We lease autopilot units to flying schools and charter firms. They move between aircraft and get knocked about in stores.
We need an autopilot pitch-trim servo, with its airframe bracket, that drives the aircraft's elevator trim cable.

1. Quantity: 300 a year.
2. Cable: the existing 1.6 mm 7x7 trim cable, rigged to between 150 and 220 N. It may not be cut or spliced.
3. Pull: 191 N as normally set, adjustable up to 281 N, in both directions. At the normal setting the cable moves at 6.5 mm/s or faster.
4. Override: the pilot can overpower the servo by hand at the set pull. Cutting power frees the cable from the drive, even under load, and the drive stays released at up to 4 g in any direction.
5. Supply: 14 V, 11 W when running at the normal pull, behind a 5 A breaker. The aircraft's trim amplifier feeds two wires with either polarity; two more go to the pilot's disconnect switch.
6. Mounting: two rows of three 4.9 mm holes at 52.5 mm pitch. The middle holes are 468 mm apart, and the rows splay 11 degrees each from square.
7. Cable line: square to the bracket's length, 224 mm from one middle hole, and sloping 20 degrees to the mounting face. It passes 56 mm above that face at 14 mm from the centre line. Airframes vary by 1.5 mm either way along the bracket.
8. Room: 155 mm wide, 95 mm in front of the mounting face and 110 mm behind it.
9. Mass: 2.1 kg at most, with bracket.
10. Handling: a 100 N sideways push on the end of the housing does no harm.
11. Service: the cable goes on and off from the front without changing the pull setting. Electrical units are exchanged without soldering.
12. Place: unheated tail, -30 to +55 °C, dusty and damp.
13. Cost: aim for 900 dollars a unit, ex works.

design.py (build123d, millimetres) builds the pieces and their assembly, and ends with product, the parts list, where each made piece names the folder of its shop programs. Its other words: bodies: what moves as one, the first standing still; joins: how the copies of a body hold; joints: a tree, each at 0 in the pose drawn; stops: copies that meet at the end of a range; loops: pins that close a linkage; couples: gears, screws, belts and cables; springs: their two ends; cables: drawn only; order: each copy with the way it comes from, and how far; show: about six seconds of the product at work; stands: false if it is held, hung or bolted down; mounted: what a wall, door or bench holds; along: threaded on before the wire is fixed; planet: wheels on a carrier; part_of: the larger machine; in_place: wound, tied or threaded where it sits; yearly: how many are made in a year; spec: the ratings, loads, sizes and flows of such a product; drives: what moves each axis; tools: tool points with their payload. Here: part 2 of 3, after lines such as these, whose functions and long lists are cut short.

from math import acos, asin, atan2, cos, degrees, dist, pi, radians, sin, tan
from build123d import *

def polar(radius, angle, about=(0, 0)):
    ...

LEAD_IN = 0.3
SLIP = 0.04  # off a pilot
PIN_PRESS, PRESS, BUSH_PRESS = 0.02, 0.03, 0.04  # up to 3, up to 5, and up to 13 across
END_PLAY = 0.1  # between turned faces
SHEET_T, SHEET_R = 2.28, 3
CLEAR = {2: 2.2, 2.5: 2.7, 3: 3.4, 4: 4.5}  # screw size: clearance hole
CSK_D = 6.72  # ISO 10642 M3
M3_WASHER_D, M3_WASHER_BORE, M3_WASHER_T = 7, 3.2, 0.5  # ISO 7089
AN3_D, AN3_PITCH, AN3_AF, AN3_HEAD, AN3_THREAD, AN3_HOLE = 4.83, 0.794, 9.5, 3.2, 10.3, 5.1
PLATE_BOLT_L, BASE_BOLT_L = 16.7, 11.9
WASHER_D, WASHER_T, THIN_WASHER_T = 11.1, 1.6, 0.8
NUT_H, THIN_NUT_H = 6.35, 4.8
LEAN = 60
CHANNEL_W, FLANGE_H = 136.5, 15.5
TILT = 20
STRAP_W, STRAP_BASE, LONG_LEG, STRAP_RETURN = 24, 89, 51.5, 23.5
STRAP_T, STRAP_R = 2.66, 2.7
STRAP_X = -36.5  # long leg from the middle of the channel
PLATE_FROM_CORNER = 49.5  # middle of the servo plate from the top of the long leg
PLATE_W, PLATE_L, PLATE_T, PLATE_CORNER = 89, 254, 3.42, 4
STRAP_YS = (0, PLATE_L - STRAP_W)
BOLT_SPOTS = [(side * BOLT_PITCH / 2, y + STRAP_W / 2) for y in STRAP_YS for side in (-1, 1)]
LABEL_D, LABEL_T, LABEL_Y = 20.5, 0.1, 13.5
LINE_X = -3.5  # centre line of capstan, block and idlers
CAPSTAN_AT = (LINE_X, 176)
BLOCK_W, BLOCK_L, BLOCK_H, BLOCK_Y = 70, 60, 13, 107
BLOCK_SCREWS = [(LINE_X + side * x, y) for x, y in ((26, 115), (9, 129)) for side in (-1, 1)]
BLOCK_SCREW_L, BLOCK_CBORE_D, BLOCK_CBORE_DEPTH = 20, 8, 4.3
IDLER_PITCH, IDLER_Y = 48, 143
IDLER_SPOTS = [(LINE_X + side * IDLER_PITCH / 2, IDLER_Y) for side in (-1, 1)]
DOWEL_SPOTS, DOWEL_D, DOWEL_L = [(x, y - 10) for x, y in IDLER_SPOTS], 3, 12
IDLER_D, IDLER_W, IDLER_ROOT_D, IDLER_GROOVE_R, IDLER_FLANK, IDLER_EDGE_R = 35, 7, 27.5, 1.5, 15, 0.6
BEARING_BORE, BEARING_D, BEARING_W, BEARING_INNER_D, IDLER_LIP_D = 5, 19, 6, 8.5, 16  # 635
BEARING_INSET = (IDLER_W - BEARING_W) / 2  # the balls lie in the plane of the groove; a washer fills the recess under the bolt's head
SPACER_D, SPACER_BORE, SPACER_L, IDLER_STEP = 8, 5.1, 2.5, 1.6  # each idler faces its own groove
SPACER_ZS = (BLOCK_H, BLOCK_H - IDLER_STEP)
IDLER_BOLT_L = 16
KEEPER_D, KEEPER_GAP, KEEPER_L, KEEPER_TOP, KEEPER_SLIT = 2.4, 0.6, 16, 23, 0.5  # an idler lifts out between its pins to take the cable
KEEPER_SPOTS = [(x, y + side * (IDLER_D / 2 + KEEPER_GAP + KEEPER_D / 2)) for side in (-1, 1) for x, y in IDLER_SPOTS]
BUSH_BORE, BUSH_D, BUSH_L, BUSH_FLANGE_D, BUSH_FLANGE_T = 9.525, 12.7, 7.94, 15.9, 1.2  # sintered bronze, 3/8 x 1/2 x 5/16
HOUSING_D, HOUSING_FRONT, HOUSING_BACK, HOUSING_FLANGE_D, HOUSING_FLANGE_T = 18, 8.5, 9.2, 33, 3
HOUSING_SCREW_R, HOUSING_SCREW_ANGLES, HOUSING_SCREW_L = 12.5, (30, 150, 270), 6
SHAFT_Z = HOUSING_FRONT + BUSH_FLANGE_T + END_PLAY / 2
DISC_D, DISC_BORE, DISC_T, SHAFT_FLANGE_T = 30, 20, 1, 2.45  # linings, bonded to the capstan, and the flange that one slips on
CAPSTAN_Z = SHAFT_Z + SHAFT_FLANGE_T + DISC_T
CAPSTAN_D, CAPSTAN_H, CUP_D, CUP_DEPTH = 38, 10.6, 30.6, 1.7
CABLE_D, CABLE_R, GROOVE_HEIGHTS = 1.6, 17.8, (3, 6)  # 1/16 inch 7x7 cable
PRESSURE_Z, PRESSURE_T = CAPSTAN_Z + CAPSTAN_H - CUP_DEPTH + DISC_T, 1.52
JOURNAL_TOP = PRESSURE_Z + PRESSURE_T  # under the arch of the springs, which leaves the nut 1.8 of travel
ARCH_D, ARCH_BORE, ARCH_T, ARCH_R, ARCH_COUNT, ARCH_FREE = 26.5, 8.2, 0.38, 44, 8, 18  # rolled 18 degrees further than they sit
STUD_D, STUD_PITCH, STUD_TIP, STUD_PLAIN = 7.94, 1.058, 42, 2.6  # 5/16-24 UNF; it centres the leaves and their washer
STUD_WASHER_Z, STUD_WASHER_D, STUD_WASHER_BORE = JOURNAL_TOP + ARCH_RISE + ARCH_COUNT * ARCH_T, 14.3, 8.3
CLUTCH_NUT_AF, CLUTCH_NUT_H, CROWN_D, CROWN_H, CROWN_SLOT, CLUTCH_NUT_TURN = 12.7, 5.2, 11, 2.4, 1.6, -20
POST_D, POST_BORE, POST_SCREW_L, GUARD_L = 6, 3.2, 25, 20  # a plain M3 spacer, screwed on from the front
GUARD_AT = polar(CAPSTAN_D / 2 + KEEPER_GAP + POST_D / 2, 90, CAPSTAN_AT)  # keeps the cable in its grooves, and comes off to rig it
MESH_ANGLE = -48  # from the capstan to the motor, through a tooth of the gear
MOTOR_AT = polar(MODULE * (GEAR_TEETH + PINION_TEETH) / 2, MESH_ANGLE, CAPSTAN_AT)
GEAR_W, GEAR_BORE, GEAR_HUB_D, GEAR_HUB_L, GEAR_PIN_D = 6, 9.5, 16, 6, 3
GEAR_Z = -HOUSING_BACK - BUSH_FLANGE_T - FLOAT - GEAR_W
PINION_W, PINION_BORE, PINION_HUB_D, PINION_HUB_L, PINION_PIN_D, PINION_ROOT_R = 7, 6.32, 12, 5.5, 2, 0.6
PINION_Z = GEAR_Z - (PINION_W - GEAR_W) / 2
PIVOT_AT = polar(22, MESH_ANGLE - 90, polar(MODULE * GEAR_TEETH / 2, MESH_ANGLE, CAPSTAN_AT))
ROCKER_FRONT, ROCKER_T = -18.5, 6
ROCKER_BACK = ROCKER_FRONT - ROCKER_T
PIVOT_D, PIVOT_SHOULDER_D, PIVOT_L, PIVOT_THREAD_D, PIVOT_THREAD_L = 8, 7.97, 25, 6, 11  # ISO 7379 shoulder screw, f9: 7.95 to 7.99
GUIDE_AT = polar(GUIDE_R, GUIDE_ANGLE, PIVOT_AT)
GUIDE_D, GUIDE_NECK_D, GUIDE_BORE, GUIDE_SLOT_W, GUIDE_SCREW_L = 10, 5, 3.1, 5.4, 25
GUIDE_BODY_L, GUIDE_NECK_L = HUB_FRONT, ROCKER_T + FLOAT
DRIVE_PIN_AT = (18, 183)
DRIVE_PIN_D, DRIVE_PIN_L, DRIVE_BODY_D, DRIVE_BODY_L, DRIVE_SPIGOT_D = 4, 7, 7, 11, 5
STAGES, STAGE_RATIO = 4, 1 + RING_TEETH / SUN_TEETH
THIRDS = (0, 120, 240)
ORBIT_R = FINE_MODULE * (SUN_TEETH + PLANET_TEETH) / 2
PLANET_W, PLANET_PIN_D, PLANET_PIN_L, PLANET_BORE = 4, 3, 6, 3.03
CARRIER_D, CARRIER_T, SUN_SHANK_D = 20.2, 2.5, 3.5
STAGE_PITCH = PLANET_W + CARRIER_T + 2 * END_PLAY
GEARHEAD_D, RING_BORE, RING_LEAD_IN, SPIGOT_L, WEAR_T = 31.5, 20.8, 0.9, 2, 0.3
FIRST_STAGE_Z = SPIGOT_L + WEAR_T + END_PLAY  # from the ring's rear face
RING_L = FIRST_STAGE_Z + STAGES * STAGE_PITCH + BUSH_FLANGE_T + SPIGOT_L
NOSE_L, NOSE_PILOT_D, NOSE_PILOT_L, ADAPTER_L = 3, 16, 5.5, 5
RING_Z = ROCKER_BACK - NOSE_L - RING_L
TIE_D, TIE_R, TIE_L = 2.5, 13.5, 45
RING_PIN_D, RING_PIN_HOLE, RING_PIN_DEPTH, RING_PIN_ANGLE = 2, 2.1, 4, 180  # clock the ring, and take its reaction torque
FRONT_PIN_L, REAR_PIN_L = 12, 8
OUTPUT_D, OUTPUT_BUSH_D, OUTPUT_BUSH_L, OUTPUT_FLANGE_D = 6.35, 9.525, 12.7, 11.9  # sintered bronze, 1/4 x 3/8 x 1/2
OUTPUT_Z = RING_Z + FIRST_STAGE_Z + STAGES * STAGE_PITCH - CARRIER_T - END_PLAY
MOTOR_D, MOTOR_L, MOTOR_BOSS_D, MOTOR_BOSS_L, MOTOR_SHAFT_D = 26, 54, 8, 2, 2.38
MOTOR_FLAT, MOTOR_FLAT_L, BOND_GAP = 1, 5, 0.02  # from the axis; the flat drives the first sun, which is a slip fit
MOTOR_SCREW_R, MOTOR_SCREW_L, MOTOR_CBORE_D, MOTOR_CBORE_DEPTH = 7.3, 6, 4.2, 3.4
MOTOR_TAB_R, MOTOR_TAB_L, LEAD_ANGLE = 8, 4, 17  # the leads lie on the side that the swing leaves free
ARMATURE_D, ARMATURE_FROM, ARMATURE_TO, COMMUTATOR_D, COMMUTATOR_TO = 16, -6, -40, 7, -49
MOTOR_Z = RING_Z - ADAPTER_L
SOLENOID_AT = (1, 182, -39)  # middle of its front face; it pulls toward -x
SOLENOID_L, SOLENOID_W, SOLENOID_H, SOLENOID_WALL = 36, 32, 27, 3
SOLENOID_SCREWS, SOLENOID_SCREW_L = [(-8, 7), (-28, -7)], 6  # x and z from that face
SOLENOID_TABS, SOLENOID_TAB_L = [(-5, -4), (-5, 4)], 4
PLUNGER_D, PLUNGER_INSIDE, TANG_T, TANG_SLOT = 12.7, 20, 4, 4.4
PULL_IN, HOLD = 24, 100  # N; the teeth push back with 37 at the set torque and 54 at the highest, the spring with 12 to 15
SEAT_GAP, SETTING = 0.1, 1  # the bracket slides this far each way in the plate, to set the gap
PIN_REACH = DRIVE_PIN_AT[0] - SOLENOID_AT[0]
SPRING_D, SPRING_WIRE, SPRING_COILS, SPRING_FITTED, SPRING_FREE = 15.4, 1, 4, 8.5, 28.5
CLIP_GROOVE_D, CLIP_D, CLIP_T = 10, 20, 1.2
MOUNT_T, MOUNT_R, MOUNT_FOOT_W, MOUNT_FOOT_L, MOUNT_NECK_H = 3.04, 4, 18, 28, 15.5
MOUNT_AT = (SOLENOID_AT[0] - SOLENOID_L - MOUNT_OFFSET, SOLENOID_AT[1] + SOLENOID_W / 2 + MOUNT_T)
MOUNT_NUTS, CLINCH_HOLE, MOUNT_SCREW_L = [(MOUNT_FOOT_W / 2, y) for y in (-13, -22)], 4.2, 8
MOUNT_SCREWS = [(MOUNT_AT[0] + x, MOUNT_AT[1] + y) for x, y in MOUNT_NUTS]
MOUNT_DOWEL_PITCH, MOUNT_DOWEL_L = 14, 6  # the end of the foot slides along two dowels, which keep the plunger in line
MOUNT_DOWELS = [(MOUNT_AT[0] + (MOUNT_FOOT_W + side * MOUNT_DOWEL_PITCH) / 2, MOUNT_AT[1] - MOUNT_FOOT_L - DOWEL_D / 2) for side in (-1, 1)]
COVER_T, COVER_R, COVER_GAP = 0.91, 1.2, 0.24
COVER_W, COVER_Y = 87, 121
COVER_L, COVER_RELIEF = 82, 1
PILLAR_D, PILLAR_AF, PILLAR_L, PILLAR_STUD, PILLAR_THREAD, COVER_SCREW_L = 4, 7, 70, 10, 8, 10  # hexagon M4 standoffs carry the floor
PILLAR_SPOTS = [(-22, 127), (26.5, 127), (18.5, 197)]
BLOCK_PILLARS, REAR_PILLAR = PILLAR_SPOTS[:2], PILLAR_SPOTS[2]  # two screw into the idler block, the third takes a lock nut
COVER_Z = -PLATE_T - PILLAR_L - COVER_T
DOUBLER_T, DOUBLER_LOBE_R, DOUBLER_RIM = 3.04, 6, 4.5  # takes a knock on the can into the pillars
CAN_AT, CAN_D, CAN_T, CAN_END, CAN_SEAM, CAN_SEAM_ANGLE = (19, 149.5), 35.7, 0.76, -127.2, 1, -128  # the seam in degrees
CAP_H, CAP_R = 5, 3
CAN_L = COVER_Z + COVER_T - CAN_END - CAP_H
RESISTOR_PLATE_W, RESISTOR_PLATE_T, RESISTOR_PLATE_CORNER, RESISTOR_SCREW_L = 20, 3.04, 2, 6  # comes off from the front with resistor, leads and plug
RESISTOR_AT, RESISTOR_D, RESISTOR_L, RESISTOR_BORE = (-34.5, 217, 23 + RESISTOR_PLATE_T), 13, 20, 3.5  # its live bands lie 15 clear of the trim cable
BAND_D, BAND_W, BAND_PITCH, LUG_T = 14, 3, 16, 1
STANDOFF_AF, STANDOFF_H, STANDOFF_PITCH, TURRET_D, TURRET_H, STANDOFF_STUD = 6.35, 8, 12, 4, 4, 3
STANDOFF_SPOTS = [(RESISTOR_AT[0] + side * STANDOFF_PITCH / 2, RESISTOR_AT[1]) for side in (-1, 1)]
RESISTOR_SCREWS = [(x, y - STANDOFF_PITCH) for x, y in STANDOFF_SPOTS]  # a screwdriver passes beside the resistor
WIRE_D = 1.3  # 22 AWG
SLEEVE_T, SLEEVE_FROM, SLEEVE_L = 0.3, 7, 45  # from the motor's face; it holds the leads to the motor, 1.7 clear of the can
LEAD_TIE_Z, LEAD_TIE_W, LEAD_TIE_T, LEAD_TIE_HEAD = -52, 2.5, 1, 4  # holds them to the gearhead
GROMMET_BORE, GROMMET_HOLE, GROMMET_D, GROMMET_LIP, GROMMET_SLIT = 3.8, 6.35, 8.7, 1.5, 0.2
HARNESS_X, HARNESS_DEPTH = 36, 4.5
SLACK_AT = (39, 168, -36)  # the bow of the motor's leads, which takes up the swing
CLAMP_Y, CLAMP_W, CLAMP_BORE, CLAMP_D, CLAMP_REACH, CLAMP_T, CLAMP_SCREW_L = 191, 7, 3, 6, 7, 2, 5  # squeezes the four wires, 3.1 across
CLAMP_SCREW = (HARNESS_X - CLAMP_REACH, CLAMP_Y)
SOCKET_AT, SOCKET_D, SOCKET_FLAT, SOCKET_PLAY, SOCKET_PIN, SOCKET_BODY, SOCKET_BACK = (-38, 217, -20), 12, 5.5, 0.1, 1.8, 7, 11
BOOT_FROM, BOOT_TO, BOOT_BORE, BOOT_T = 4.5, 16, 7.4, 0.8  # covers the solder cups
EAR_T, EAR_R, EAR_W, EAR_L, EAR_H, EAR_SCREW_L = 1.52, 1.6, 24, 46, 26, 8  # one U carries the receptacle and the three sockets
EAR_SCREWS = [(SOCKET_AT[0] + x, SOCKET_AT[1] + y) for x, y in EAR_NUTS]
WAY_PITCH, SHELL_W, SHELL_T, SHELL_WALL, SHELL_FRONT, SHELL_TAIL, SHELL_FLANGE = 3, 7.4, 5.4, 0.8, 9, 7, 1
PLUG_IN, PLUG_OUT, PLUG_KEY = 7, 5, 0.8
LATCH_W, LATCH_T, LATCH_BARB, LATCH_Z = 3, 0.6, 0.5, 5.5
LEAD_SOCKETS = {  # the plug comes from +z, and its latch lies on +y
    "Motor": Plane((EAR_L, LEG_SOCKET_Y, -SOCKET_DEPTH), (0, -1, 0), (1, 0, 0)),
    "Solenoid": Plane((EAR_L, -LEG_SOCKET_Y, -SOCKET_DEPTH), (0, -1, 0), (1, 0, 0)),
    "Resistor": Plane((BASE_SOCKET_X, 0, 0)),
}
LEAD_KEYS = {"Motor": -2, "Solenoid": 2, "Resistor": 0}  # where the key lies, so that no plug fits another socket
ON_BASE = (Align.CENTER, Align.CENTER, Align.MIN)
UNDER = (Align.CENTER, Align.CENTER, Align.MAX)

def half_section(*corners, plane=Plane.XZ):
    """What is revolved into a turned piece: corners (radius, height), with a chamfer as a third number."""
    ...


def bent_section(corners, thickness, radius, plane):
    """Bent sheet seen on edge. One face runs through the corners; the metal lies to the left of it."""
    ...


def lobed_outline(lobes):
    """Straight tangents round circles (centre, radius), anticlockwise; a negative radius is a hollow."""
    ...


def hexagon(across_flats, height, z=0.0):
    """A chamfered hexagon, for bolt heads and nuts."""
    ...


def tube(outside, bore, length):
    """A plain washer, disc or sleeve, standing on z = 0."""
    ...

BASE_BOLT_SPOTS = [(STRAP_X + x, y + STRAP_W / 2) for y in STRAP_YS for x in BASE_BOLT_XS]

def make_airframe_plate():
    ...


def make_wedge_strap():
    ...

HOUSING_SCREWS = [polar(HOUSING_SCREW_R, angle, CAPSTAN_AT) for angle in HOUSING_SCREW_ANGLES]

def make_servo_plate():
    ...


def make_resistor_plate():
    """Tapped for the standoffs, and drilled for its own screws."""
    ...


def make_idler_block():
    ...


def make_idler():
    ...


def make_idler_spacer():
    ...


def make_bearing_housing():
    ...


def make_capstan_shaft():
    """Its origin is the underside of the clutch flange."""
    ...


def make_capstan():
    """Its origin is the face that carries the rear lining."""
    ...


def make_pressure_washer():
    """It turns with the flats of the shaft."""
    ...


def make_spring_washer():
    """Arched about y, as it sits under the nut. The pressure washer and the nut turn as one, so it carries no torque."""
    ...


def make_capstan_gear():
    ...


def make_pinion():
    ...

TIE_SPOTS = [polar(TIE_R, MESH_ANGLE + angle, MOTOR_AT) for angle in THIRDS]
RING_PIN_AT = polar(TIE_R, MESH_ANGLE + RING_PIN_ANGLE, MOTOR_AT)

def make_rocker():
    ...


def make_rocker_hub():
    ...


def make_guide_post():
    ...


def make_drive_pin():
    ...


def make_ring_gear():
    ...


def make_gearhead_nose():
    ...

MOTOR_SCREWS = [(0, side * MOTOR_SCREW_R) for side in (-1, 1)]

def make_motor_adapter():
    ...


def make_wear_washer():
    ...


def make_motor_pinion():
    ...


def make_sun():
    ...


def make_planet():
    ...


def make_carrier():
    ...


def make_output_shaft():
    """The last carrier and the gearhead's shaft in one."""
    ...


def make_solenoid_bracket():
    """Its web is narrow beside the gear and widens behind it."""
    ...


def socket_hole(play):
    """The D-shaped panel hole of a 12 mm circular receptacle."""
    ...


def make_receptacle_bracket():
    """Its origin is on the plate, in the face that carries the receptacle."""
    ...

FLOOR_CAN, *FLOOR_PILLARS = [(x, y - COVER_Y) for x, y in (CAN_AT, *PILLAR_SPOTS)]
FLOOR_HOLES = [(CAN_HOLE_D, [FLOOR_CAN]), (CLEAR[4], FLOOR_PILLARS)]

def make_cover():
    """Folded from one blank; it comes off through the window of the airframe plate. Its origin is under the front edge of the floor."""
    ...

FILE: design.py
def make_floor_doubler():
    left, right, rear = ((spot, DOUBLER_LOBE_R) for spot in FLOOR_PILLARS)
    with BuildPart() as doubler:
        extrude(lobed_outline([left, right, (FLOOR_CAN, CAN_D / 2 + DOUBLER_RIM), rear]), DOUBLER_T, dir=(0, 0, 1))
        for diameter, spots in FLOOR_HOLES:
            with Locations(spots):
                Hole(diameter / 2, DOUBLER_T)
    return doubler.part


def make_drive_can():
    """Rolled from strip; the seam lies on +x."""
    with BuildPart() as can:
        with BuildSketch(Plane.XZ.rotated((0, 0, CAN_SEAM / 2))):
            with Locations((CAN_D / 2, 0)):
                Rectangle(CAN_T, CAN_L, align=(Align.MAX, Align.MIN))
        revolve(axis=Axis.Z, revolution_arc=360 - CAN_SEAM)
    return can.part


def make_can_cap():
    with BuildPart() as cap:
        revolve(bent_section([(0, 0), (CAN_D / 2, 0), (CAN_D / 2, CAP_H)], CAN_T, CAP_R - CAN_T, Plane.XZ), Axis.Z)
    return cap.part


def make_return_spring():
    return tube(SPRING_D, SPRING_D - 2 * SPRING_WIRE, SPRING_FITTED)


# ---------------------------------------------------------------- Bought parts


def hex_bolt(diameter, length, across_flats, head):
    with BuildPart() as bolt:
        add(hexagon(across_flats, head))
        revolve(half_section((0, 0), (diameter / 2, 0), (diameter / 2, -length, 0.12 * diameter), (0, -length)), Axis.Z)
    return bolt.part


def lock_nut(height, diameter=AN3_D, across_flats=AN3_AF):
    """With its nylon collar on top."""
    with BuildPart() as nut:
        add(hexagon(across_flats, 0.65 * height))
        Cylinder(across_flats / 2 - 0.2, height, align=ON_BASE)
        fillet(edges().sort_by(Axis.Z)[-1], 0.2 * height)
        Hole(diameter / 2)
    return nut.part


def make_clutch_nut():
    """Its slotted crown grips the thread and keeps the setting."""
    corner = CLUTCH_NUT_AF / 2 / cos(radians(30))
    with BuildPart() as nut:
        add(hexagon(CLUTCH_NUT_AF, CLUTCH_NUT_H))
        revolve(half_section((STUD_D / 2, 0), (corner + LEAD_IN, 0), (corner + LEAD_IN, CLUTCH_NUT_H - CROWN_H), (CROWN_D / 2, CLUTCH_NUT_H), (STUD_D / 2, CLUTCH_NUT_H)), Axis.Z, mode=Mode.INTERSECT)
        with Locations([Location((0, 0, CLUTCH_NUT_H), (0, 0, angle + 90)) for angle in THIRDS]):
            Box(2 * CLUTCH_NUT_AF, CROWN_SLOT, CROWN_H, align=UNDER, mode=Mode.SUBTRACT)
    return nut.part


def make_friction_disc():
    return tube(DISC_D, DISC_BORE, DISC_T)


def round_head_screw(diameter, length, head_d, head_h, key):
    """A socket cap screw with a key that far across flats, or without one a pan head with a cross recess."""
    with BuildPart() as screw:
        revolve(half_section((0, -length), (diameter / 2, -length, 0.12 * diameter), (diameter / 2, 0), (head_d / 2, 0), (head_d / 2, head_h), (0, head_h)), Axis.Z)
        fillet(edges().sort_by(Axis.Z)[-1], 0.1 * diameter if key else head_h / 2)
        with BuildSketch(Plane.XY.offset(head_h)):
            if key:
                RegularPolygon(key / 2, 6, major_radius=False)
            else:
                Rectangle(diameter, diameter / 4)
                Rectangle(diameter / 4, diameter)
        extrude(amount=-0.55 * head_h, mode=Mode.SUBTRACT)
    return screw.part


def cap_screw(diameter, length):
    """ISO 4762."""
    head_d, key = {2: (3.8, 1.5), 2.5: (4.5, 2), 3: (5.5, 2.5), 4: (7, 3)}[diameter]
    return round_head_screw(diameter, length, head_d, diameter, key)


def pan_screw(length, diameter=3):
    """ISO 7045."""
    head_d, head_h = {3: (5.6, 2.4), 4: (8, 3.1)}[diameter]
    return round_head_screw(diameter, length, head_d, head_h, None)


def countersunk_screw(length):
    """ISO 10642 M3."""
    shank, head, key, depth = 1.5, CSK_D / 2, 2, 1.1
    with BuildPart() as screw:
        revolve(half_section((0, -length), (shank, -length, LEAD_IN), (shank, shank - head), (head, 0), (0, 0)), Axis.Z)
        with BuildSketch():
            RegularPolygon(key / 2, 6, major_radius=False)
        extrude(amount=-depth, mode=Mode.SUBTRACT)
    return screw.part


def make_pivot_screw():
    """Its origin is the end of the shoulder."""
    with BuildPart() as screw:
        with Locations((0, 0, PIVOT_L)):
            add(round_head_screw(PIVOT_THREAD_D, PIVOT_L + PIVOT_THREAD_L, 13, 5.5, 4))
        Cylinder(PIVOT_SHOULDER_D / 2, PIVOT_L, align=ON_BASE)
    return screw.part


def dowel(diameter, length):
    with BuildPart() as pin:
        Cylinder(diameter / 2, length, align=ON_BASE)
        chamfer(edges().filter_by(GeomType.CIRCLE), diameter / 10)
    return pin.part


def spring_pin(diameter, length):
    """Coiled, at the size of its hole."""
    with BuildPart() as pin:
        add(dowel(diameter, length))
        Hole(diameter / 4)
    return pin.part


def make_keeper_pin():
    """Slotted on -y."""
    with BuildPart() as pin:
        add(spring_pin(KEEPER_D, KEEPER_L))
        Box(KEEPER_SLIT, KEEPER_D, KEEPER_L, align=(Align.CENTER, Align.MAX, Align.MIN), mode=Mode.SUBTRACT)
    return pin.part


def bush(bore, outside, length, flange_d=None):
    """Its origin is under the flange; the barrel points to -z."""
    barrel = length - BUSH_FLANGE_T if flange_d else length
    with BuildPart() as sleeve:
        revolve(half_section((bore / 2, 0), ((outside + BUSH_PRESS) / 2, 0), ((outside + BUSH_PRESS) / 2, -barrel, LEAD_IN), (bore / 2, -barrel)), Axis.Z)
        if flange_d:
            add(tube(flange_d, bore, BUSH_FLANGE_T))
    return sleeve.part


def make_bearing_outer():
    with BuildPart() as ring:
        revolve(half_section((BEARING_INNER_D / 2 + 0.05, 0), (BEARING_D / 2, 0, LEAD_IN), (BEARING_D / 2, BEARING_W, LEAD_IN), (BEARING_INNER_D / 2 + 0.05, BEARING_W)), Axis.Z)
    return ring.part


def make_clinch_nut():
    with BuildPart() as nut:
        revolve(half_section((1.5, -0.9), (CLINCH_HOLE / 2, -0.9), (CLINCH_HOLE / 2, 0), (3.15, 0), (3.15, 1.5), (1.5, 1.5)), Axis.Z)
    return nut.part


def make_e_clip():
    with BuildPart() as clip:
        with BuildSketch():
            Circle(CLIP_D / 2)
            Circle(CLIP_GROOVE_D / 2, mode=Mode.SUBTRACT)
            Rectangle(0.85 * CLIP_GROOVE_D, CLIP_D, align=(Align.CENTER, Align.MIN), mode=Mode.SUBTRACT)
        extrude(amount=CLIP_T)
    return clip.part


def make_motor():
    """Its origin is the middle of the mounting face."""
    boss = (MOTOR_BOSS_D - SLIP) / 2
    with BuildPart() as motor:
        revolve(half_section((0, -MOTOR_L - MOTOR_BOSS_L), (boss, -MOTOR_L - MOTOR_BOSS_L, LEAD_IN), (boss, -MOTOR_L), (MOTOR_D / 2, -MOTOR_L, 1),
                             (MOTOR_D / 2, 0, 1), (boss, 0), (boss, MOTOR_BOSS_L, LEAD_IN), (0, MOTOR_BOSS_L)), Axis.Z)
        Hole(MOTOR_SHAFT_D / 2 + 0.02, MOTOR_L + 1)
        with Locations((0, 0, ARMATURE_FROM + 0.2)):
            Cylinder(ARMATURE_D / 2 + 0.4, ARMATURE_FROM - COMMUTATOR_TO + 0.4, align=UNDER, mode=Mode.SUBTRACT)
        with Locations(MOTOR_SCREWS):
            Hole(1, 4)
        with Locations([Location((*polar(MOTOR_TAB_R, angle - MESH_ANGLE), -MOTOR_L), (0, 0, angle - MESH_ANGLE)) for angle in (LEAD_ANGLE - 90, LEAD_ANGLE + 90)]):
            Box(0.5, 2.8, MOTOR_TAB_L, align=UNDER)
    return motor.part


def make_motor_armature():
    shaft, tip = MOTOR_SHAFT_D / 2, ADAPTER_L + FIRST_STAGE_Z + PLANET_W
    with BuildPart() as armature:
        revolve(half_section((0, -MOTOR_L), (shaft, -MOTOR_L), (shaft, COMMUTATOR_TO), (COMMUTATOR_D / 2, COMMUTATOR_TO), (COMMUTATOR_D / 2, ARMATURE_TO),
                             (ARMATURE_D / 2, ARMATURE_TO, 2), (ARMATURE_D / 2, ARMATURE_FROM, 2), (shaft, ARMATURE_FROM), (shaft, tip, 0.1), (0, tip)), Axis.Z)
        with Locations((MOTOR_FLAT, 0, tip)):
            Box(MOTOR_SHAFT_D, MOTOR_SHAFT_D, MOTOR_FLAT_L, align=(Align.MIN, Align.CENTER, Align.MAX), mode=Mode.SUBTRACT)
    return armature.part


def make_solenoid():
    """Box frame round a taped coil. Its origin is the middle of the front face."""
    behind = (Align.MAX, Align.CENTER, Align.CENTER)
    with BuildPart() as solenoid:
        Box(SOLENOID_L, SOLENOID_W, SOLENOID_H, align=behind)
        with Locations((-SOLENOID_WALL, 0, 0)):
            Box(SOLENOID_L - 2 * SOLENOID_WALL, SOLENOID_W - 2 * SOLENOID_WALL, SOLENOID_H, align=behind, mode=Mode.SUBTRACT)
        with BuildSketch(Plane.YZ):
            Circle(SOLENOID_W / 2 - SOLENOID_WALL - 0.3)
        extrude(amount=-SOLENOID_L)
        with Locations([(x, y, 0) for x, y in SOLENOID_TABS]):
            Box(0.5, 2.8, SOLENOID_H / 2 + SOLENOID_TAB_L, align=UNDER)
        with Locations(Rot(0, 90, 0)):
            Hole(PLUNGER_D / 2 + 0.05, PLUNGER_INSIDE + SEAT_GAP)
        with Locations([Location((x, SOLENOID_W / 2, z), (-90, 0, 0)) for x, z in SOLENOID_SCREWS]):
            Hole(1.5, SOLENOID_WALL)
    return solenoid.part


def make_plunger():
    """Pulled in; the drive pin runs in the slot of its tang."""
    groove, tip = SPRING_FITTED + CLIP_T + 0.05, PIN_REACH + 5
    with BuildPart() as plunger:
        revolve(half_section((-PLUNGER_INSIDE, 0), (-PLUNGER_INSIDE, PLUNGER_D / 2, 1), (SPRING_FITTED, PLUNGER_D / 2), (SPRING_FITTED, CLIP_GROOVE_D / 2),
                             (groove, CLIP_GROOVE_D / 2), (groove, PLUNGER_D / 2), (tip, PLUNGER_D / 2, 1), (tip, 0), plane=Plane.XY), Axis.X)
        with Locations([(groove + 2, 0, side * (TANG_T + PLUNGER_D) / 2) for side in (-1, 1)]):
            Box(tip, 2 * PLUNGER_D, PLUNGER_D, align=(Align.MIN, Align.CENTER, Align.CENTER), mode=Mode.SUBTRACT)
        with BuildSketch():
            with Locations((PIN_REACH, 0)):
                SlotCenterToCenter(TANG_SLOT, DRIVE_PIN_D + 0.1, rotation=90)
        extrude(amount=TANG_T, both=True, mode=Mode.SUBTRACT)
    return plunger.part


def make_resistor():
    with BuildPart() as resistor:
        with BuildSketch(Plane.YZ):
            Circle(RESISTOR_D / 2)
            Circle(RESISTOR_BORE / 2, mode=Mode.SUBTRACT)
        extrude(amount=RESISTOR_L / 2, both=True)
    return resistor.part


def make_resistor_band():
    """Its lug is cranked toward +x, to the standoff."""
    crank, foot, half = (BAND_PITCH - STANDOFF_PITCH) / 2, RESISTOR_PLATE_T + STANDOFF_H - RESISTOR_AT[2], BAND_W / 2
    edge = [(0, -RESISTOR_D / 2), (0, -BAND_D / 2 - LUG_T), (crank, foot + TURRET_H), (crank, foot)]
    with BuildPart() as band:
        with BuildSketch(Plane.YZ):
            Circle(BAND_D / 2)
        extrude(amount=half, both=True)
        with BuildSketch(Plane.XZ):
            Polygon(*[(x - half, z) for x, z in edge], *[(x + half, z) for x, z in edge[::-1]], align=None)
        extrude(amount=LUG_T / 2, both=True)
        with Locations(Rot(0, 90, 0)):
            Hole(RESISTOR_D / 2)
    return band.part


def make_standoff():
    """The resistor's lug stands in the fork of its turret."""
    with BuildPart() as standoff:
        add(hexagon(STANDOFF_AF, STANDOFF_H))
        Cylinder(TURRET_D / 2, STANDOFF_H + TURRET_H, align=ON_BASE)
        Cylinder(1.5, STANDOFF_STUD, align=UNDER)
        with Locations((0, 0, STANDOFF_H)):
            Box(TURRET_D, LUG_T + SLIP, TURRET_H, align=ON_BASE, mode=Mode.SUBTRACT)
    return standoff.part


def make_cover_pillar():
    """Its origin is the shoulder under its stud; the far end is tapped."""
    with BuildPart() as pillar:
        with BuildSketch():
            RegularPolygon(PILLAR_AF / 2, 6, major_radius=False)
        extrude(amount=-PILLAR_L)
        revolve(half_section((0, 0), (PILLAR_D / 2, 0), (PILLAR_D / 2, PILLAR_STUD, LEAD_IN), (0, PILLAR_STUD)), Axis.Z)
        with Locations((0, 0, -PILLAR_L)):
            Hole(PILLAR_D / 2, PILLAR_THREAD)
    return pillar.part


def make_cover_grommet():
    """For a wall from z = 0; it is slit, so that leads with plugs go in from the side."""
    bore, neck, rim = GROMMET_BORE / 2, GROMMET_HOLE / 2, GROMMET_D / 2
    with BuildPart() as ring:
        revolve(half_section((bore, -GROMMET_LIP), (rim, -GROMMET_LIP, 0.6), (rim, 0), (neck, 0), (neck, COVER_T), (rim, COVER_T),
                             (rim, COVER_T + GROMMET_LIP, 0.6), (bore, COVER_T + GROMMET_LIP)), Axis.Z)
        Box(GROMMET_SLIT, GROMMET_D, GROMMET_D, align=(Align.CENTER, Align.MAX, Align.CENTER), mode=Mode.SUBTRACT)
    return ring.part


def round_leads(diameter, thickness):
    """A band round a cylinder and the two leads that lie on its +x side."""
    leads = [((diameter + WIRE_D) / 2, side * WIRE_D / 2) for side in (-1, 1)]
    with BuildSketch() as band:
        for grow, mode in ((thickness, Mode.ADD), (0, Mode.SUBTRACT)):
            add(lobed_outline([((0, 0), diameter / 2 + grow), *[(lead, WIRE_D / 2 + grow) for lead in leads]]), mode=mode)
    return band.sketch


def make_lead_sleeve():
    with BuildPart() as sleeve:
        extrude(round_leads(MOTOR_D, SLEEVE_T), SLEEVE_L, dir=(0, 0, -1))
    return sleeve.part


def make_lead_tie():
    with BuildPart() as tie:
        extrude(round_leads(GEARHEAD_D, LEAD_TIE_T), LEAD_TIE_W / 2, both=True)
        with PolarLocations((GEARHEAD_D + LEAD_TIE_T + LEAD_TIE_HEAD) / 2, 1, 210):
            Box(LEAD_TIE_HEAD, LEAD_TIE_HEAD, LEAD_TIE_HEAD)
    return tie.part


def plug_section(key, play):
    """Of a plug's shank, with its key on -y."""
    width, thickness = SHELL_W - 2 * SHELL_WALL, SHELL_T - 2 * SHELL_WALL
    with BuildSketch() as section:
        Rectangle(width - play, thickness - play)
        with Locations((key, -thickness / 2)):
            Rectangle(PLUG_KEY + play, 2 * PLUG_KEY + play, mode=Mode.SUBTRACT)
    return section.sketch


def lead_socket(key):
    """Its origin is the panel's face; two ears spring out behind the panel."""
    side, root, face = SHELL_W / 2, SHELL_FLANGE - SHELL_TAIL, SHELL_T / 2
    reach = side + SOCKET_PLAY + LATCH_BARB
    with BuildPart() as socket:
        with Locations((0, 0, -SHELL_TAIL)):
            Box(SHELL_W, SHELL_T, SHELL_TAIL + SHELL_FRONT, align=ON_BASE)
        Box(SHELL_W + 2 * SHELL_FLANGE, SHELL_T + 2 * SHELL_FLANGE, SHELL_FLANGE, align=ON_BASE)
        with Locations([(way * side, 0, root) for way in (-1, 1)]):
            Box(4 * LATCH_T, SHELL_T, LEAD_IN - EAR_T - root, align=ON_BASE, mode=Mode.SUBTRACT)
        with BuildSketch(Plane.XZ):
            Polygon((side - LATCH_T, root), (side, root), (reach, -EAR_T), (reach - LATCH_T, -EAR_T), align=None)
            mirror(about=Plane.YZ)
        extrude(amount=LATCH_W / 2, both=True)
        with BuildSketch(Plane.YZ):
            Polygon((face, LATCH_Z), (face + LATCH_BARB, LATCH_Z), (face, LATCH_Z + 3 * LATCH_BARB), align=None)
        extrude(amount=LATCH_W / 2, both=True)
        extrude(Plane.XY.offset(SHELL_FRONT) * plug_section(key, 0), PLUG_IN, dir=(0, 0, -1), mode=Mode.SUBTRACT)
    return socket.part


def lead_plug(key):
    """Its origin is its socket's; the latch hooks behind the socket's ramp."""
    face, end = SHELL_T / 2, SHELL_FRONT + PLUG_OUT
    under = face + LATCH_BARB + SOCKET_PLAY
    with BuildPart() as plug:
        extrude(Plane.XY.offset(SHELL_FRONT) * plug_section(key, SOCKET_PLAY), PLUG_IN - SOCKET_PLAY, dir=(0, 0, -1))
        chamfer(faces().sort_by(Axis.Z)[0].edges().sort_by(Axis.Y)[-1], LEAD_IN)
        with Locations((0, 0, SHELL_FRONT)):
            Box(SHELL_W, SHELL_T, PLUG_OUT, align=ON_BASE)
        with BuildSketch(Plane.YZ):
            Polygon((face, end), (face, end - SHELL_FLANGE), (under, end - SHELL_FLANGE), (under, LATCH_Z), (face + BOND_GAP, LATCH_Z),
                    (under, LATCH_Z - 3 * LATCH_BARB), (under + LATCH_T, LATCH_Z - 3 * LATCH_BARB), (under + LATCH_T, end), align=None)
        extrude(amount=LATCH_W / 2, both=True)
    return plug.part


def make_cable_clamp():
    """Its origin is the screw hole, on the plate."""
    with BuildPart() as clamp:
        with BuildSketch(Plane.XZ):
            with Locations((-CLAMP_W / 2, 0)):
                Rectangle(CLAMP_W / 2 + CLAMP_REACH, CLAMP_T, align=(Align.MIN, Align.MAX))
            with Locations((CLAMP_REACH, -CLAMP_D / 2)):
                Circle(CLAMP_D / 2)
                Circle(CLAMP_BORE / 2, mode=Mode.SUBTRACT)
        extrude(amount=CLAMP_W / 2, both=True)
        Hole(CLEAR[3] / 2, CLAMP_T)
    return clamp.part


def make_receptacle():
    """Its origin is the bracket's face; the plug comes from -z and is keyed by the rib."""
    with BuildPart() as receptacle:
        revolve(half_section((0, 0), (7.5, 0), (7.5, -2), (SOCKET_D / 2, -2), (SOCKET_D / 2, -9, 0.5), (4.7, -9, LEAD_IN), (4.7, -1), (0, -1)), Axis.Z)
        extrude(socket_hole(0), SOCKET_BODY)
        with Locations((0, 4.3, 0)):
            Box(1.5, 1.2, 8, align=UNDER)
        with GridLocations(2 * SOCKET_PIN, 2 * SOCKET_PIN, 2, 2):
            Cylinder(0.5, 7, align=UNDER)
            Cylinder(0.9, SOCKET_BACK, align=ON_BASE)
    return receptacle.part


def make_receptacle_nut():
    with BuildPart() as nut:
        add(hexagon(15, 2.5))
        Hole(SOCKET_D / 2)
    return nut.part


def make_receptacle_boot():
    """Shrunk over the receptacle's end; its origin is the receptacle's."""
    inside = [(SOCKET_D / 2, BOOT_FROM), (SOCKET_D / 2, SOCKET_BODY + BOOT_T), (BOOT_BORE / 2, SOCKET_BACK), (BOOT_BORE / 2, BOOT_TO)]
    with BuildPart() as boot:
        revolve(half_section(*inside, *[(radius + BOOT_T, z) for radius, z in inside[::-1]]), Axis.Z)
    return boot.part


def make_label():
    with BuildPart() as label:
        Cylinder(LABEL_D / 2, LABEL_T, align=ON_BASE)
    return label.part


# ---------------------------------------------------------------- Frames

CHANNEL = Rot(0, -LEAN, 0) * Pos(CHANNEL_W / 2, 0, FLANGE_H)
SERVO = CHANNEL * Pos(STRAP_X, 0, LONG_LEG) * Rot(0, TILT, 0) * Pos(PLATE_FROM_CORNER, 0, PLATE_T)
FLIP, ALONG_X, ALONG_Y = Rot(180, 0, 0), Rot(0, 90, 0), Rot(-90, 0, 0)


def at(spot, z=0.0, turn=0.0):
    """A place on the servo plate."""
    return SERVO * Pos(*spot, z) * Rot(0, 0, turn)


def on_capstan(z):
    return at(CAPSTAN_AT, z)


def on_motor(z):
    return at(MOTOR_AT, z, MESH_ANGLE)


def on_ear(name):
    """The place of a lead's socket, on the servo plate."""
    return Pos(*SOCKET_AT[:2], -PLATE_T) * LEAD_SOCKETS[name].location


def stage_z(stage):
    """The rear face of that stage's planets; the motor's stage is 0."""
    return RING_Z + FIRST_STAGE_Z + stage * STAGE_PITCH


def carrier_z(stage):
    return stage_z(stage) + PLANET_W + END_PLAY


def point(x, y, z):
    return list((SERVO * Pos(x, y, z)).position)


def way(x, y, z):
    return list(Vector(point(x, y, z)) - SERVO.position)


if __name__ == "__main__":
    strap, plate_bolt, base_bolt = make_wedge_strap(), hex_bolt(AN3_D, PLATE_BOLT_L, AN3_AF, AN3_HEAD), hex_bolt(AN3_D, BASE_BOLT_L, AN3_AF, AN3_HEAD)
    washer, thin_washer = tube(WASHER_D, AN3_HOLE, WASHER_T), tube(WASHER_D, AN3_HOLE, THIN_WASHER_T)
    plate_nut, base_nut = lock_nut(NUT_H), lock_nut(THIN_NUT_H)
    idler, spacer, keeper, idler_bolt = make_idler(), make_idler_spacer(), make_keeper_pin(), hex_bolt(BEARING_BORE, IDLER_BOLT_L, 8, 3.5)
    inner_ring, outer_ring, idler_washer = tube(BEARING_INNER_D, BEARING_BORE, BEARING_W), make_bearing_outer(), tube(SPACER_D, SPACER_BORE, BEARING_INSET)
    block_screw, block_dowel, housing_screw = cap_screw(4, BLOCK_SCREW_L), dowel(DOWEL_D, DOWEL_L), pan_screw(HOUSING_SCREW_L)
    shaft_bush, disc, spring_washer = bush(BUSH_BORE, BUSH_D, BUSH_L, BUSH_FLANGE_D), make_friction_disc(), make_spring_washer()
    planet, planet_pin, sun, carrier = make_planet(), dowel(PLANET_PIN_D, PLANET_PIN_L), make_sun(), make_carrier()
    tie_screw, motor_screw = cap_screw(TIE_D, TIE_L), cap_screw(2, MOTOR_SCREW_L)
    clinch_nut, mount_screw, solenoid_screw = make_clinch_nut(), pan_screw(MOUNT_SCREW_L), countersunk_screw(SOLENOID_SCREW_L)
    pillar, cover_screw, mount_dowel = make_cover_pillar(), pan_screw(COVER_SCREW_L, 4), dowel(DOWEL_D, MOUNT_DOWEL_L)
    standoff, band, resistor_screw = make_standoff(), make_resistor_band(), pan_screw(RESISTOR_SCREW_L)
    block_nut, ear_screw, small_washer = lock_nut(5, 4, 7), pan_screw(EAR_SCREW_L), tube(M3_WASHER_D, M3_WASHER_BORE, M3_WASHER_T)
    bases = [CHANNEL * Pos(*spot) for spot in BASE_BOLT_SPOTS]
    bearings = [at(spot, z + SPACER_L) for spot, z in zip(IDLER_SPOTS, SPACER_ZS)]
    orbits = [(stage, Pos(*polar(ORBIT_R, angle))) for stage in range(STAGES) for angle in THIRDS]
    solenoid, socket = SERVO * Pos(*SOLENOID_AT), SERVO * Pos(*SOCKET_AT) * Plane.YZ.location

    under_strap, guide_end = -PLATE_T - STRAP_T, -PLATE_T - GUIDE_BODY_L - GUIDE_NECK_L
    assembly = Compound(children=[
        CHANNEL * make_airframe_plate(),  # Airframe plate
        *[CHANNEL * Pos(STRAP_X, y) * strap for y in STRAP_YS],  # Wedge strap
        *[base * Pos(Z=STRAP_T) * Rot(0, 0, 30) * base_bolt for base in bases],  # Base bolt
        *[base * Pos(Z=-SHEET_T) * FLIP * thin_washer for base in bases],  # Base nut washer
        *[base * Pos(Z=-SHEET_T - THIN_WASHER_T) * FLIP * base_nut for base in bases],  # Base nut
        SERVO * make_servo_plate(),  # Servo plate
        at((LINE_X, LABEL_Y)) * make_label(),  # Inspection label
        *[at(spot, WASHER_T) * plate_bolt for spot in BOLT_SPOTS],  # Plate bolt
        *[at(spot) * washer for spot in BOLT_SPOTS],  # Plate washer
        *[at(spot, under_strap) * FLIP * thin_washer for spot in BOLT_SPOTS],  # Plate nut washer
        *[at(spot, under_strap - THIN_WASHER_T) * FLIP * plate_nut for spot in BOLT_SPOTS],  # Plate nut
        SERVO * make_idler_block(),  # Idler block
        *[at(spot, -PLATE_T) * block_dowel for spot in DOWEL_SPOTS],  # Block dowel
        *[at(spot, BLOCK_H - BLOCK_CBORE_DEPTH) * block_screw for spot in BLOCK_SCREWS],  # Block screw
        *[at(spot, -PLATE_T) * FLIP * block_nut for spot in BLOCK_SCREWS],  # Block nut
        *[place * Pos(Z=-SPACER_L) * spacer for place in bearings],  # Idler spacer
        *[place * Pos(Z=-BEARING_INSET) * idler for place in bearings],  # Idler
        *[place * inner_ring for place in bearings],  # Idler bearing inner
        *[place * outer_ring for place in bearings],  # Idler bearing outer
        *[place * Pos(Z=BEARING_W) * idler_washer for place in bearings],  # Idler washer
        *[place * Pos(Z=BEARING_W + BEARING_INSET) * idler_bolt for place in bearings],  # Idler bolt
        *[at(spot, KEEPER_TOP - KEEPER_L, 180 * (spot[1] > IDLER_Y)) * keeper for spot in KEEPER_SPOTS],  # Keeper pin
        at(GUARD_AT) * tube(POST_D, POST_BORE, GUARD_L),  # Cable guard
        at(GUARD_AT, GUARD_L) * pan_screw(POST_SCREW_L),  # Post screw
        *[at(spot, -PLATE_T) * pillar for spot in PILLAR_SPOTS],  # Cover pillar
        at(REAR_PILLAR) * lock_nut(5, 4, 7),  # Pillar nut
        on_capstan(0) * make_bearing_housing(),  # Bearing housing
        *[at(spot, HOUSING_FLANGE_T) * housing_screw for spot in HOUSING_SCREWS],  # Housing screw
        *[place * shaft_bush for place in (on_capstan(HOUSING_FRONT), on_capstan(-HOUSING_BACK) * FLIP)],  # Shaft bush
        on_capstan(SHAFT_Z) * make_capstan_shaft(),  # Capstan shaft
        *[on_capstan(z - DISC_T) * disc for z in (CAPSTAN_Z, PRESSURE_Z)],  # Friction disc
        on_capstan(CAPSTAN_Z) * make_capstan(),  # Capstan
        on_capstan(CAPSTAN_Z + (CAPSTAN_H - CUP_DEPTH + BUSH_L) / 2) * bush(BUSH_BORE, BUSH_D, BUSH_L),  # Capstan bush
        on_capstan(PRESSURE_Z) * make_pressure_washer(),  # Pressure washer
        *[on_capstan(JOURNAL_TOP + k * ARCH_T) * spring_washer for k in range(ARCH_COUNT)],  # Spring washer
        on_capstan(STUD_WASHER_Z) * tube(STUD_WASHER_D, STUD_WASHER_BORE, THIN_WASHER_T),  # Stud washer
        at(CAPSTAN_AT, STUD_WASHER_Z + THIN_WASHER_T, CLUTCH_NUT_TURN) * make_clutch_nut(),  # Clutch nut
        on_capstan(GEAR_Z) * make_capstan_gear(),  # Capstan gear
        on_capstan(GEAR_Z - GEAR_HUB_L / 2) * ALONG_X * Pos(Z=-GEAR_HUB_D / 2) * spring_pin(GEAR_PIN_D, GEAR_HUB_D),  # Gear pin
        on_motor(PINION_Z) * make_pinion(),  # Pinion
        on_motor(PINION_Z + PINION_W + PINION_HUB_L / 2) * ALONG_X * Pos(Z=-PINION_HUB_D / 2) * spring_pin(PINION_PIN_D, PINION_HUB_D),  # Pinion pin
        SERVO * Pos(Z=ROCKER_BACK) * make_rocker(),  # Rocker
        at(PIVOT_AT, ROCKER_FRONT) * make_rocker_hub(),  # Rocker hub
        at(PIVOT_AT) * FLIP * make_pivot_screw(),  # Pivot screw
        at(DRIVE_PIN_AT, ROCKER_BACK) * FLIP * make_drive_pin(),  # Drive pin
        at(GUIDE_AT, -PLATE_T) * FLIP * make_guide_post(),  # Guide post
        at(GUIDE_AT, guide_end) * FLIP * small_washer,  # Guide washer
        at(GUIDE_AT, guide_end - M3_WASHER_T) * FLIP * cap_screw(3, GUIDE_SCREW_L),  # Guide screw
        on_motor(RING_Z + RING_L) * make_gearhead_nose(),  # Gearhead nose
        on_motor(RING_Z + RING_L - SPIGOT_L) * FLIP * bush(OUTPUT_D, OUTPUT_BUSH_D, OUTPUT_BUSH_L, OUTPUT_FLANGE_D),  # Output bush
        on_motor(RING_Z) * make_ring_gear(),  # Ring gear
        at(RING_PIN_AT, RING_Z + RING_L - RING_PIN_DEPTH) * spring_pin(RING_PIN_D, FRONT_PIN_L),  # Front ring pin
        at(RING_PIN_AT, RING_Z + RING_PIN_DEPTH) * FLIP * spring_pin(RING_PIN_D, REAR_PIN_L),  # Rear ring pin
        on_motor(RING_Z) * make_motor_adapter(),  # Motor adapter
        on_motor(RING_Z + SPIGOT_L) * make_wear_washer(),  # Wear washer
        *[at(spot, ROCKER_FRONT) * tie_screw for spot in TIE_SPOTS],  # Tie screw
        on_motor(OUTPUT_Z) * make_output_shaft(),  # Output shaft
        *[on_motor(carrier_z(stage)) * carrier for stage in range(STAGES - 1)],  # Carrier
        *[on_motor(carrier_z(stage) + CARRIER_T) * sun for stage in range(STAGES - 1)],  # Sun
        *[on_motor(stage_z(stage)) * orbit * planet for stage, orbit in orbits],  # Planet
        *[on_motor(carrier_z(stage) + CARRIER_T - PLANET_PIN_L) * orbit * planet_pin for stage, orbit in orbits],  # Planet pin
        on_motor(stage_z(0)) * make_motor_pinion(),  # Motor pinion
        on_motor(MOTOR_Z) * make_motor(),  # Motor
        on_motor(MOTOR_Z) * make_motor_armature(),  # Motor armature
        *[on_motor(RING_Z + SPIGOT_L - MOTOR_CBORE_DEPTH) * Pos(*spot) * motor_screw for spot in MOTOR_SCREWS],  # Motor screw
        at(MOTOR_AT, MOTOR_Z - SLEEVE_FROM, LEAD_ANGLE) * make_lead_sleeve(),  # Lead sleeve
        at(MOTOR_AT, LEAD_TIE_Z, LEAD_ANGLE) * make_lead_tie(),  # Lead tie
        at(MOUNT_AT, -PLATE_T) * make_solenoid_bracket(),  # Solenoid bracket
        *[at(spot, -MOUNT_DOWEL_L) * mount_dowel for spot in MOUNT_DOWELS],  # Bracket dowel
        *[at(spot, -PLATE_T - sheet) * FLIP * clinch_nut for spots, sheet in ((MOUNT_SCREWS, MOUNT_T), (EAR_SCREWS, EAR_T)) for spot in spots],  # Clinch nut
        *[at(spot) * mount_screw for spot in MOUNT_SCREWS],  # Bracket screw
        solenoid * make_solenoid(),  # Solenoid
        solenoid * make_plunger(),  # Plunger
        solenoid * ALONG_X * make_return_spring(),  # Return spring
        solenoid * Pos(X=SPRING_FITTED) * ALONG_X * make_e_clip(),  # Plunger clip
        *[solenoid * Pos(x, SOLENOID_W / 2 + MOUNT_T, z) * ALONG_Y * solenoid_screw for x, z in SOLENOID_SCREWS],  # Solenoid screw
        at((0, COVER_Y), COVER_Z) * make_cover(),  # Cover
        at((0, COVER_Y), COVER_Z - DOUBLER_T) * make_floor_doubler(),  # Floor doubler
        at(CAN_AT, CAN_END + CAP_H, CAN_SEAM_ANGLE) * make_drive_can(),  # Drive can
        at(CAN_AT, CAN_END) * make_can_cap(),  # Can cap
        *[at(spot, COVER_Z - DOUBLER_T) * FLIP * cover_screw for spot in PILLAR_SPOTS],  # Cover screw
        at((HARNESS_X, COVER_Y + COVER_L - COVER_T), -PLATE_T - HARNESS_DEPTH) * ALONG_Y * make_cover_grommet(),  # Cover grommet
        at(CLAMP_SCREW, -PLATE_T) * make_cable_clamp(),  # Cable clamp
        at(CLAMP_SCREW, -PLATE_T - CLAMP_T) * FLIP * pan_screw(CLAMP_SCREW_L),  # Clamp screw
        SERVO * Pos(*RESISTOR_AT) * make_resistor(),  # Rate resistor
        *[at(RESISTOR_AT[:2], RESISTOR_AT[2], turn) * Pos(X=-BAND_PITCH / 2) * band for turn in (0, 180)],  # Resistor band
        *[at(spot, RESISTOR_PLATE_T) * standoff for spot in STANDOFF_SPOTS],  # Standoff terminal
        SERVO * make_resistor_plate(),  # Resistor plate
        *[at(spot, RESISTOR_PLATE_T) * resistor_screw for spot in RESISTOR_SCREWS],  # Resistor plate screw
        at(SOCKET_AT[:2], -PLATE_T) * make_receptacle_bracket(),  # Receptacle bracket
        *[at(spot) * ear_screw for spot in EAR_SCREWS],  # Receptacle bracket screw
        socket * make_receptacle(),  # Receptacle
        socket * Pos(Z=EAR_T) * make_receptacle_nut(),  # Receptacle nut
        socket * make_receptacle_boot(),  # Receptacle boot
        SERVO * on_ear("Motor") * lead_socket(LEAD_KEYS["Motor"]),  # Motor socket
        SERVO * on_ear("Motor") * lead_plug(LEAD_KEYS["Motor"]),  # Motor plug
        SERVO * on_ear("Solenoid") * lead_socket(LEAD_KEYS["Solenoid"]),  # Solenoid socket
        SERVO * on_ear("Solenoid") * lead_plug(LEAD_KEYS["Solenoid"]),  # Solenoid plug
        SERVO * on_ear("Resistor") * lead_socket(LEAD_KEYS["Resistor"]),  # Resistor socket
        SERVO * on_ear("Resistor") * lead_plug(LEAD_KEYS["Resistor"]),  # Resistor plug
    ])


# ---------------------------------------------------------------- Product

ALLOY, SHEET_ALLOY, GEAR_STEEL = "aluminium 6061-T6", "aluminium 5052-H32", "alloy steel 42CrMo4"
STAINLESS, SHAFT_STEEL = "stainless steel 303", "stainless steel 420"
FRONT, BACK, ACROSS, ALONG = way(0, 0, 1), way(0, 0, -1), way(1, 0, 0), [0, 1, 0]
ABOVE = list((CHANNEL * Pos(Z=1)).position - CHANNEL.position)
BELOW, NEAR, LEFT = [-v for v in ABOVE], [0, -1, 0], way(-1, 0, 0)
CROSS_PIN_WAY = way(*polar(1, MESH_ANGLE), 0)
SLIP_TORQUE, MOST_TORQUE = 3.4, 5
CABLE_PULL, MOST_PULL = (round(1000 * torque / CABLE_R) for torque in (SLIP_TORQUE, MOST_TORQUE))
CABLE_AT = point(*polar(CABLE_R, 90, CAPSTAN_AT), CAPSTAN_Z + GROOVE_HEIGHTS[1])


def made(name, material, finish, **more):
    return {name: {"folder": name.lower().replace(" ", "_"), "material": material, "finish": finish, **more}}


def bought(name, what, material=None, finish=None, grams=None, **more):
    known = {"material": material, "finish": finish, "grams": grams}
    return {name: {"bought": what, **{key: value for key, value in known.items() if value}, **more}}


def connector(name, key):
    return {**bought(f"{name} socket", f"2-way snap-in panel socket with crimp pins, {WAY_PITCH} mm pitch, 5 A, key {key}", "PA6", "black plastic", 0.8),
            **bought(f"{name} plug", f"2-way latching plug with crimp contacts, {WAY_PITCH} mm pitch, 5 A, key {key}", "PA6", "black plastic", 0.6)}


def thread(male, diameter, pitch, start, end):
    ends = [list(p) if isinstance(p, tuple) else [0, 0, p] for p in (start, end)]
    return {"male": male, "d": diameter, "pitch": pitch, "from": ends[0], "to": ends[1]}


def copies(name, *numbers):
    return [f"{name}-{n}" for n in numbers]


def of_stage(name, stage):
    return copies(name, *range(3 * stage + 1, 3 * stage + 4))


def put(names, side, travel):
    return {"put": [names] if isinstance(names, str) else names, "from": side, "travel": travel}


def first(*names):
    return {"put": list(names)}


def hinge(name, on, moves, spot, z=0.0, **more):
    return {"name": name, "type": "hinge", "on": on, "moves": moves, "at": point(*spot, z), "axis": FRONT, **more}


def wire(finish, *stations):
    """Stations are (body, place, heading) on the servo plate."""
    return {"d": WIRE_D, "finish": finish, "through": [[body, point(*place), way(*Vector(heading).normalized())] for body, place, heading in stations]}


def from_pin(number, beside=0.0):
    """Leaves a solder cup of the receptacle, and its boot; two wires in one cup lie beside each other."""
    across, up = {1: (-1, 1), 2: (1, -1), 3: (-1, -1), 4: (1, 1)}[number]
    y, z = SOCKET_AT[1] + across * SOCKET_PIN + beside, SOCKET_AT[2] + up * SOCKET_PIN + beside
    return [("frame", (SOCKET_AT[0] + reach, y, z), (1, 0, 0)) for reach in (SOCKET_BACK, BOOT_TO)]


def at_way(name, side, z):
    """Heads along a connector, from its socket toward its plug."""
    plane = Plane(on_ear(name))
    return [("frame", tuple(plane.from_local_coords((side * WAY_PITCH / 2, 0, z))), tuple(plane.z_dir))]


def into_socket(name, side):
    return at_way(name, side, -SHELL_TAIL)


def from_plug(name, side):
    return at_way(name, side, SHELL_FRONT + PLUG_OUT)


def through_clamp(across, up):
    """One of the four wires that enter the cover side by side, and turn away from the plate behind the clamp."""
    x, lift = HARNESS_X + across * WIRE_D / 2, up * WIRE_D / 2
    wall, bend, depth = COVER_Y + COVER_L, 5.5 * WIRE_D, PLATE_T + CLAMP_D / 2
    run = [(wall + GROMMET_LIP, PLATE_T + HARNESS_DEPTH), (wall - GROMMET_LIP, PLATE_T + HARNESS_DEPTH), (CLAMP_Y + CLAMP_W / 2, depth), (CLAMP_Y - CLAMP_W / 2, depth)]
    return [*[("frame", (x, y, lift - z), (0, -1, 0)) for y, z in run], *[("frame", (x, CLAMP_Y - CLAMP_W / 2 - bend - lift, -z), (0, 0, -1)) for z in (depth + bend, -ROCKER_BACK)]]


def to_motor(side):
    """With slack for the swing to the tie on the gearhead, under the motor's sleeve, and round to its tab."""
    lane, rear = polar(side * WIRE_D / 2, LEAD_ANGLE + 90, MOTOR_AT), MOTOR_Z - MOTOR_L
    level, outer, inner = rear - MOTOR_TAB_L + 0.3, (GEARHEAD_D + WIRE_D) / 2, (MOTOR_D + WIRE_D) / 2
    run = [(outer, LEAD_TIE_Z + LEAD_TIE_W), (outer, MOTOR_Z), (inner, MOTOR_Z - SLEEVE_FROM), (inner, rear + WIRE_D)]
    return [("frame", (SLACK_AT[0] - side * WIRE_D / 2, *SLACK_AT[1:]), (0, -1, -0.6)), *[("rocker", (*polar(radius, LEAD_ANGLE, lane), z), (0, 0, -1)) for radius, z in run],
            ("rocker", (*polar(MOTOR_TAB_R, LEAD_ANGLE, lane), level), (*polar(-1, LEAD_ANGLE), 0)),
            ("rocker", (*polar(side * (MOTOR_TAB_R - 0.25), LEAD_ANGLE + 90, MOTOR_AT), level), (*polar(side, LEAD_ANGLE + 90), 0))]


def to_solenoid(tab):
    x, y, z = SOLENOID_AT[0] + tab[0], SOLENOID_AT[1] + tab[1], SOLENOID_AT[2] - SOLENOID_H / 2 - SOLENOID_TAB_L + 1
    return [("frame", (HARNESS_X - 18, y, z), (-1, 0, 0)), ("frame", (x + 0.25, y, z), (-1, 0, 0))]


def to_resistor(spot, side):
    """In an arch from the plug, and behind the resistor to a turret."""
    (_, (x, y, z), _), = from_plug("Resistor", side)
    bend, height = 7.5 + side * WAY_PITCH / 2, RESISTOR_PLATE_T + STANDOFF_H + TURRET_H / 2
    return [("frame", (x - 4, y + bend, z + 6), (-1, 1, 0)), ("frame", (spot[0] + bend, y + bend + 4, height + 1), (-1, 0, -0.3)),
            ("frame", (spot[0], spot[1] + TURRET_D / 2, height), (0, -1, 0))]


def backward(stations):
    return [(body, place, tuple(-v for v in heading)) for body, place, heading in stations[::-1]]


CARRIERS = [*(f"carrier {stage + 1}" for stage in range(STAGES - 1)), "gearhead output"]
SUN_JOINTS, SUNS = ["motor", *CARRIERS[:-1]], ["Motor pinion-1", *copies("Sun", 1, 2, 3)]
CARRIER_PIECES = [*copies("Carrier", 1, 2, 3), "Output shaft-1"]
PLANETS = [(3 * stage + k + 1, stage, polar(ORBIT_R, MESH_ANGLE + angle, MOTOR_AT)) for stage in range(STAGES) for k, angle in enumerate(THIRDS)]
LEAVES = copies("Spring washer", *range(1, ARCH_COUNT + 1))
IDLER_TURNS = 2 * CABLE_R / (IDLER_ROOT_D + CABLE_D)
CADMIUM, BRONZE = "#b9b39a steel", "sintered bronze"
SOLENOID = f"box-frame pull solenoid 14 V 6 W continuous, with bridge rectifier, end-of-stroke economiser and thermal cut-out, {PULL_IN} N at 3.5 mm on 10% duty, {HOLD} N seated"
MOTOR = f"brushed DC motor {MOTOR_D} x {MOTOR_L}, 12 V 6 W, 9000 rpm, 6 mN m, shaft with a flat"
IDLER_BEARING = f"sealed deep-groove ball bearing 635, {BEARING_BORE} x {BEARING_D} x {BEARING_W}, static rating 885 N"

product = {
    "name": "Autopilot pitch-trim servo with bracket",
    "yearly": 300,
    "part_of": "aircraft elevator trim system",
    "stands": False,
    "mounted": ["Airframe plate-1"],
    "pieces": {
        **made("Airframe plate", SHEET_ALLOY, "#c9c8c2 aluminium"),
        **made("Wedge strap", SHEET_ALLOY, "#c6c5b0 aluminium"),
        **made("Servo plate", ALLOY, "#d2d3d4 aluminium"),
        **made("Idler block", ALLOY, "#bdb985 aluminium"),
        **made("Idler", "phenolic laminate", "#705a49 plastic"),
        **made("Idler spacer", STAINLESS, "stainless steel"),
        **made("Bearing housing", ALLOY, "aluminium"),
        **made("Capstan shaft", SHAFT_STEEL, "#75685e steel"),
        **made("Capstan", ALLOY, "#c8c9c0 aluminium"),
        **made("Pressure washer", "stainless spring steel 301", "stainless steel"),
        **made("Spring washer", "stainless spring steel 301", "stainless steel", flexible=True),
        **made("Capstan gear", GEAR_STEEL, "blackened steel"),
        **made("Pinion", GEAR_STEEL, "steel"),
        **made("Rocker", ALLOY, "#8c8b82 aluminium"),
        **made("Rocker hub", "phosphor bronze", "bronze"),
        **made("Guide post", STAINLESS, "stainless steel"),
        **made("Drive pin", STAINLESS, "stainless steel"),
        **made("Gearhead nose", ALLOY, "aluminium"),
        **made("Ring gear", GEAR_STEEL, "blackened steel"),
        **made("Motor adapter", ALLOY, "aluminium"),
        **made("Wear washer", "spring steel", "steel"),
        **made("Output shaft", GEAR_STEEL, "steel"),
        **made("Carrier", GEAR_STEEL, "steel"),
        **made("Sun", GEAR_STEEL, "steel"),
        **made("Planet", GEAR_STEEL, "steel"),
        **made("Motor pinion", "brass C360", "brass"),
        **made("Solenoid bracket", SHEET_ALLOY, "aluminium"),
        **made("Return spring", "stainless steel 304", "stainless steel"),
        **made("Receptacle bracket", SHEET_ALLOY, "aluminium"),
        **made("Resistor plate", SHEET_ALLOY, "aluminium"),
        **made("Cover", SHEET_ALLOY, "black paint"),
        **made("Floor doubler", SHEET_ALLOY, "black paint"),
        **made("Drive can", SHEET_ALLOY, "black paint"),
        **made("Can cap", SHEET_ALLOY, "black paint"),
        **bought("Plate bolt", "AN3-5A hexagon bolt #10-32", "steel", "#a09282 steel", 4.2, threads=[thread(True, AN3_D, AN3_PITCH, AN3_THREAD - PLATE_BOLT_L - 1, -PLATE_BOLT_L)]),
        **bought("Base bolt", "AN3-3A hexagon bolt #10-32", "steel", "#4f4a48 steel", 3.5, threads=[thread(True, AN3_D, AN3_PITCH, AN3_THREAD - BASE_BOLT_L, -BASE_BOLT_L)]),
        **bought("Plate nut", "AN365-1032 nylon-insert lock nut", "steel", "#a59468 steel", 2.3, threads=[thread(False, AN3_D, AN3_PITCH, 0, NUT_H)]),
        **bought("Base nut", "AN364-1032 thin nylon-insert lock nut", "steel", "#a59468 steel", 1.7, threads=[thread(False, AN3_D, AN3_PITCH, 0, THIN_NUT_H)]),
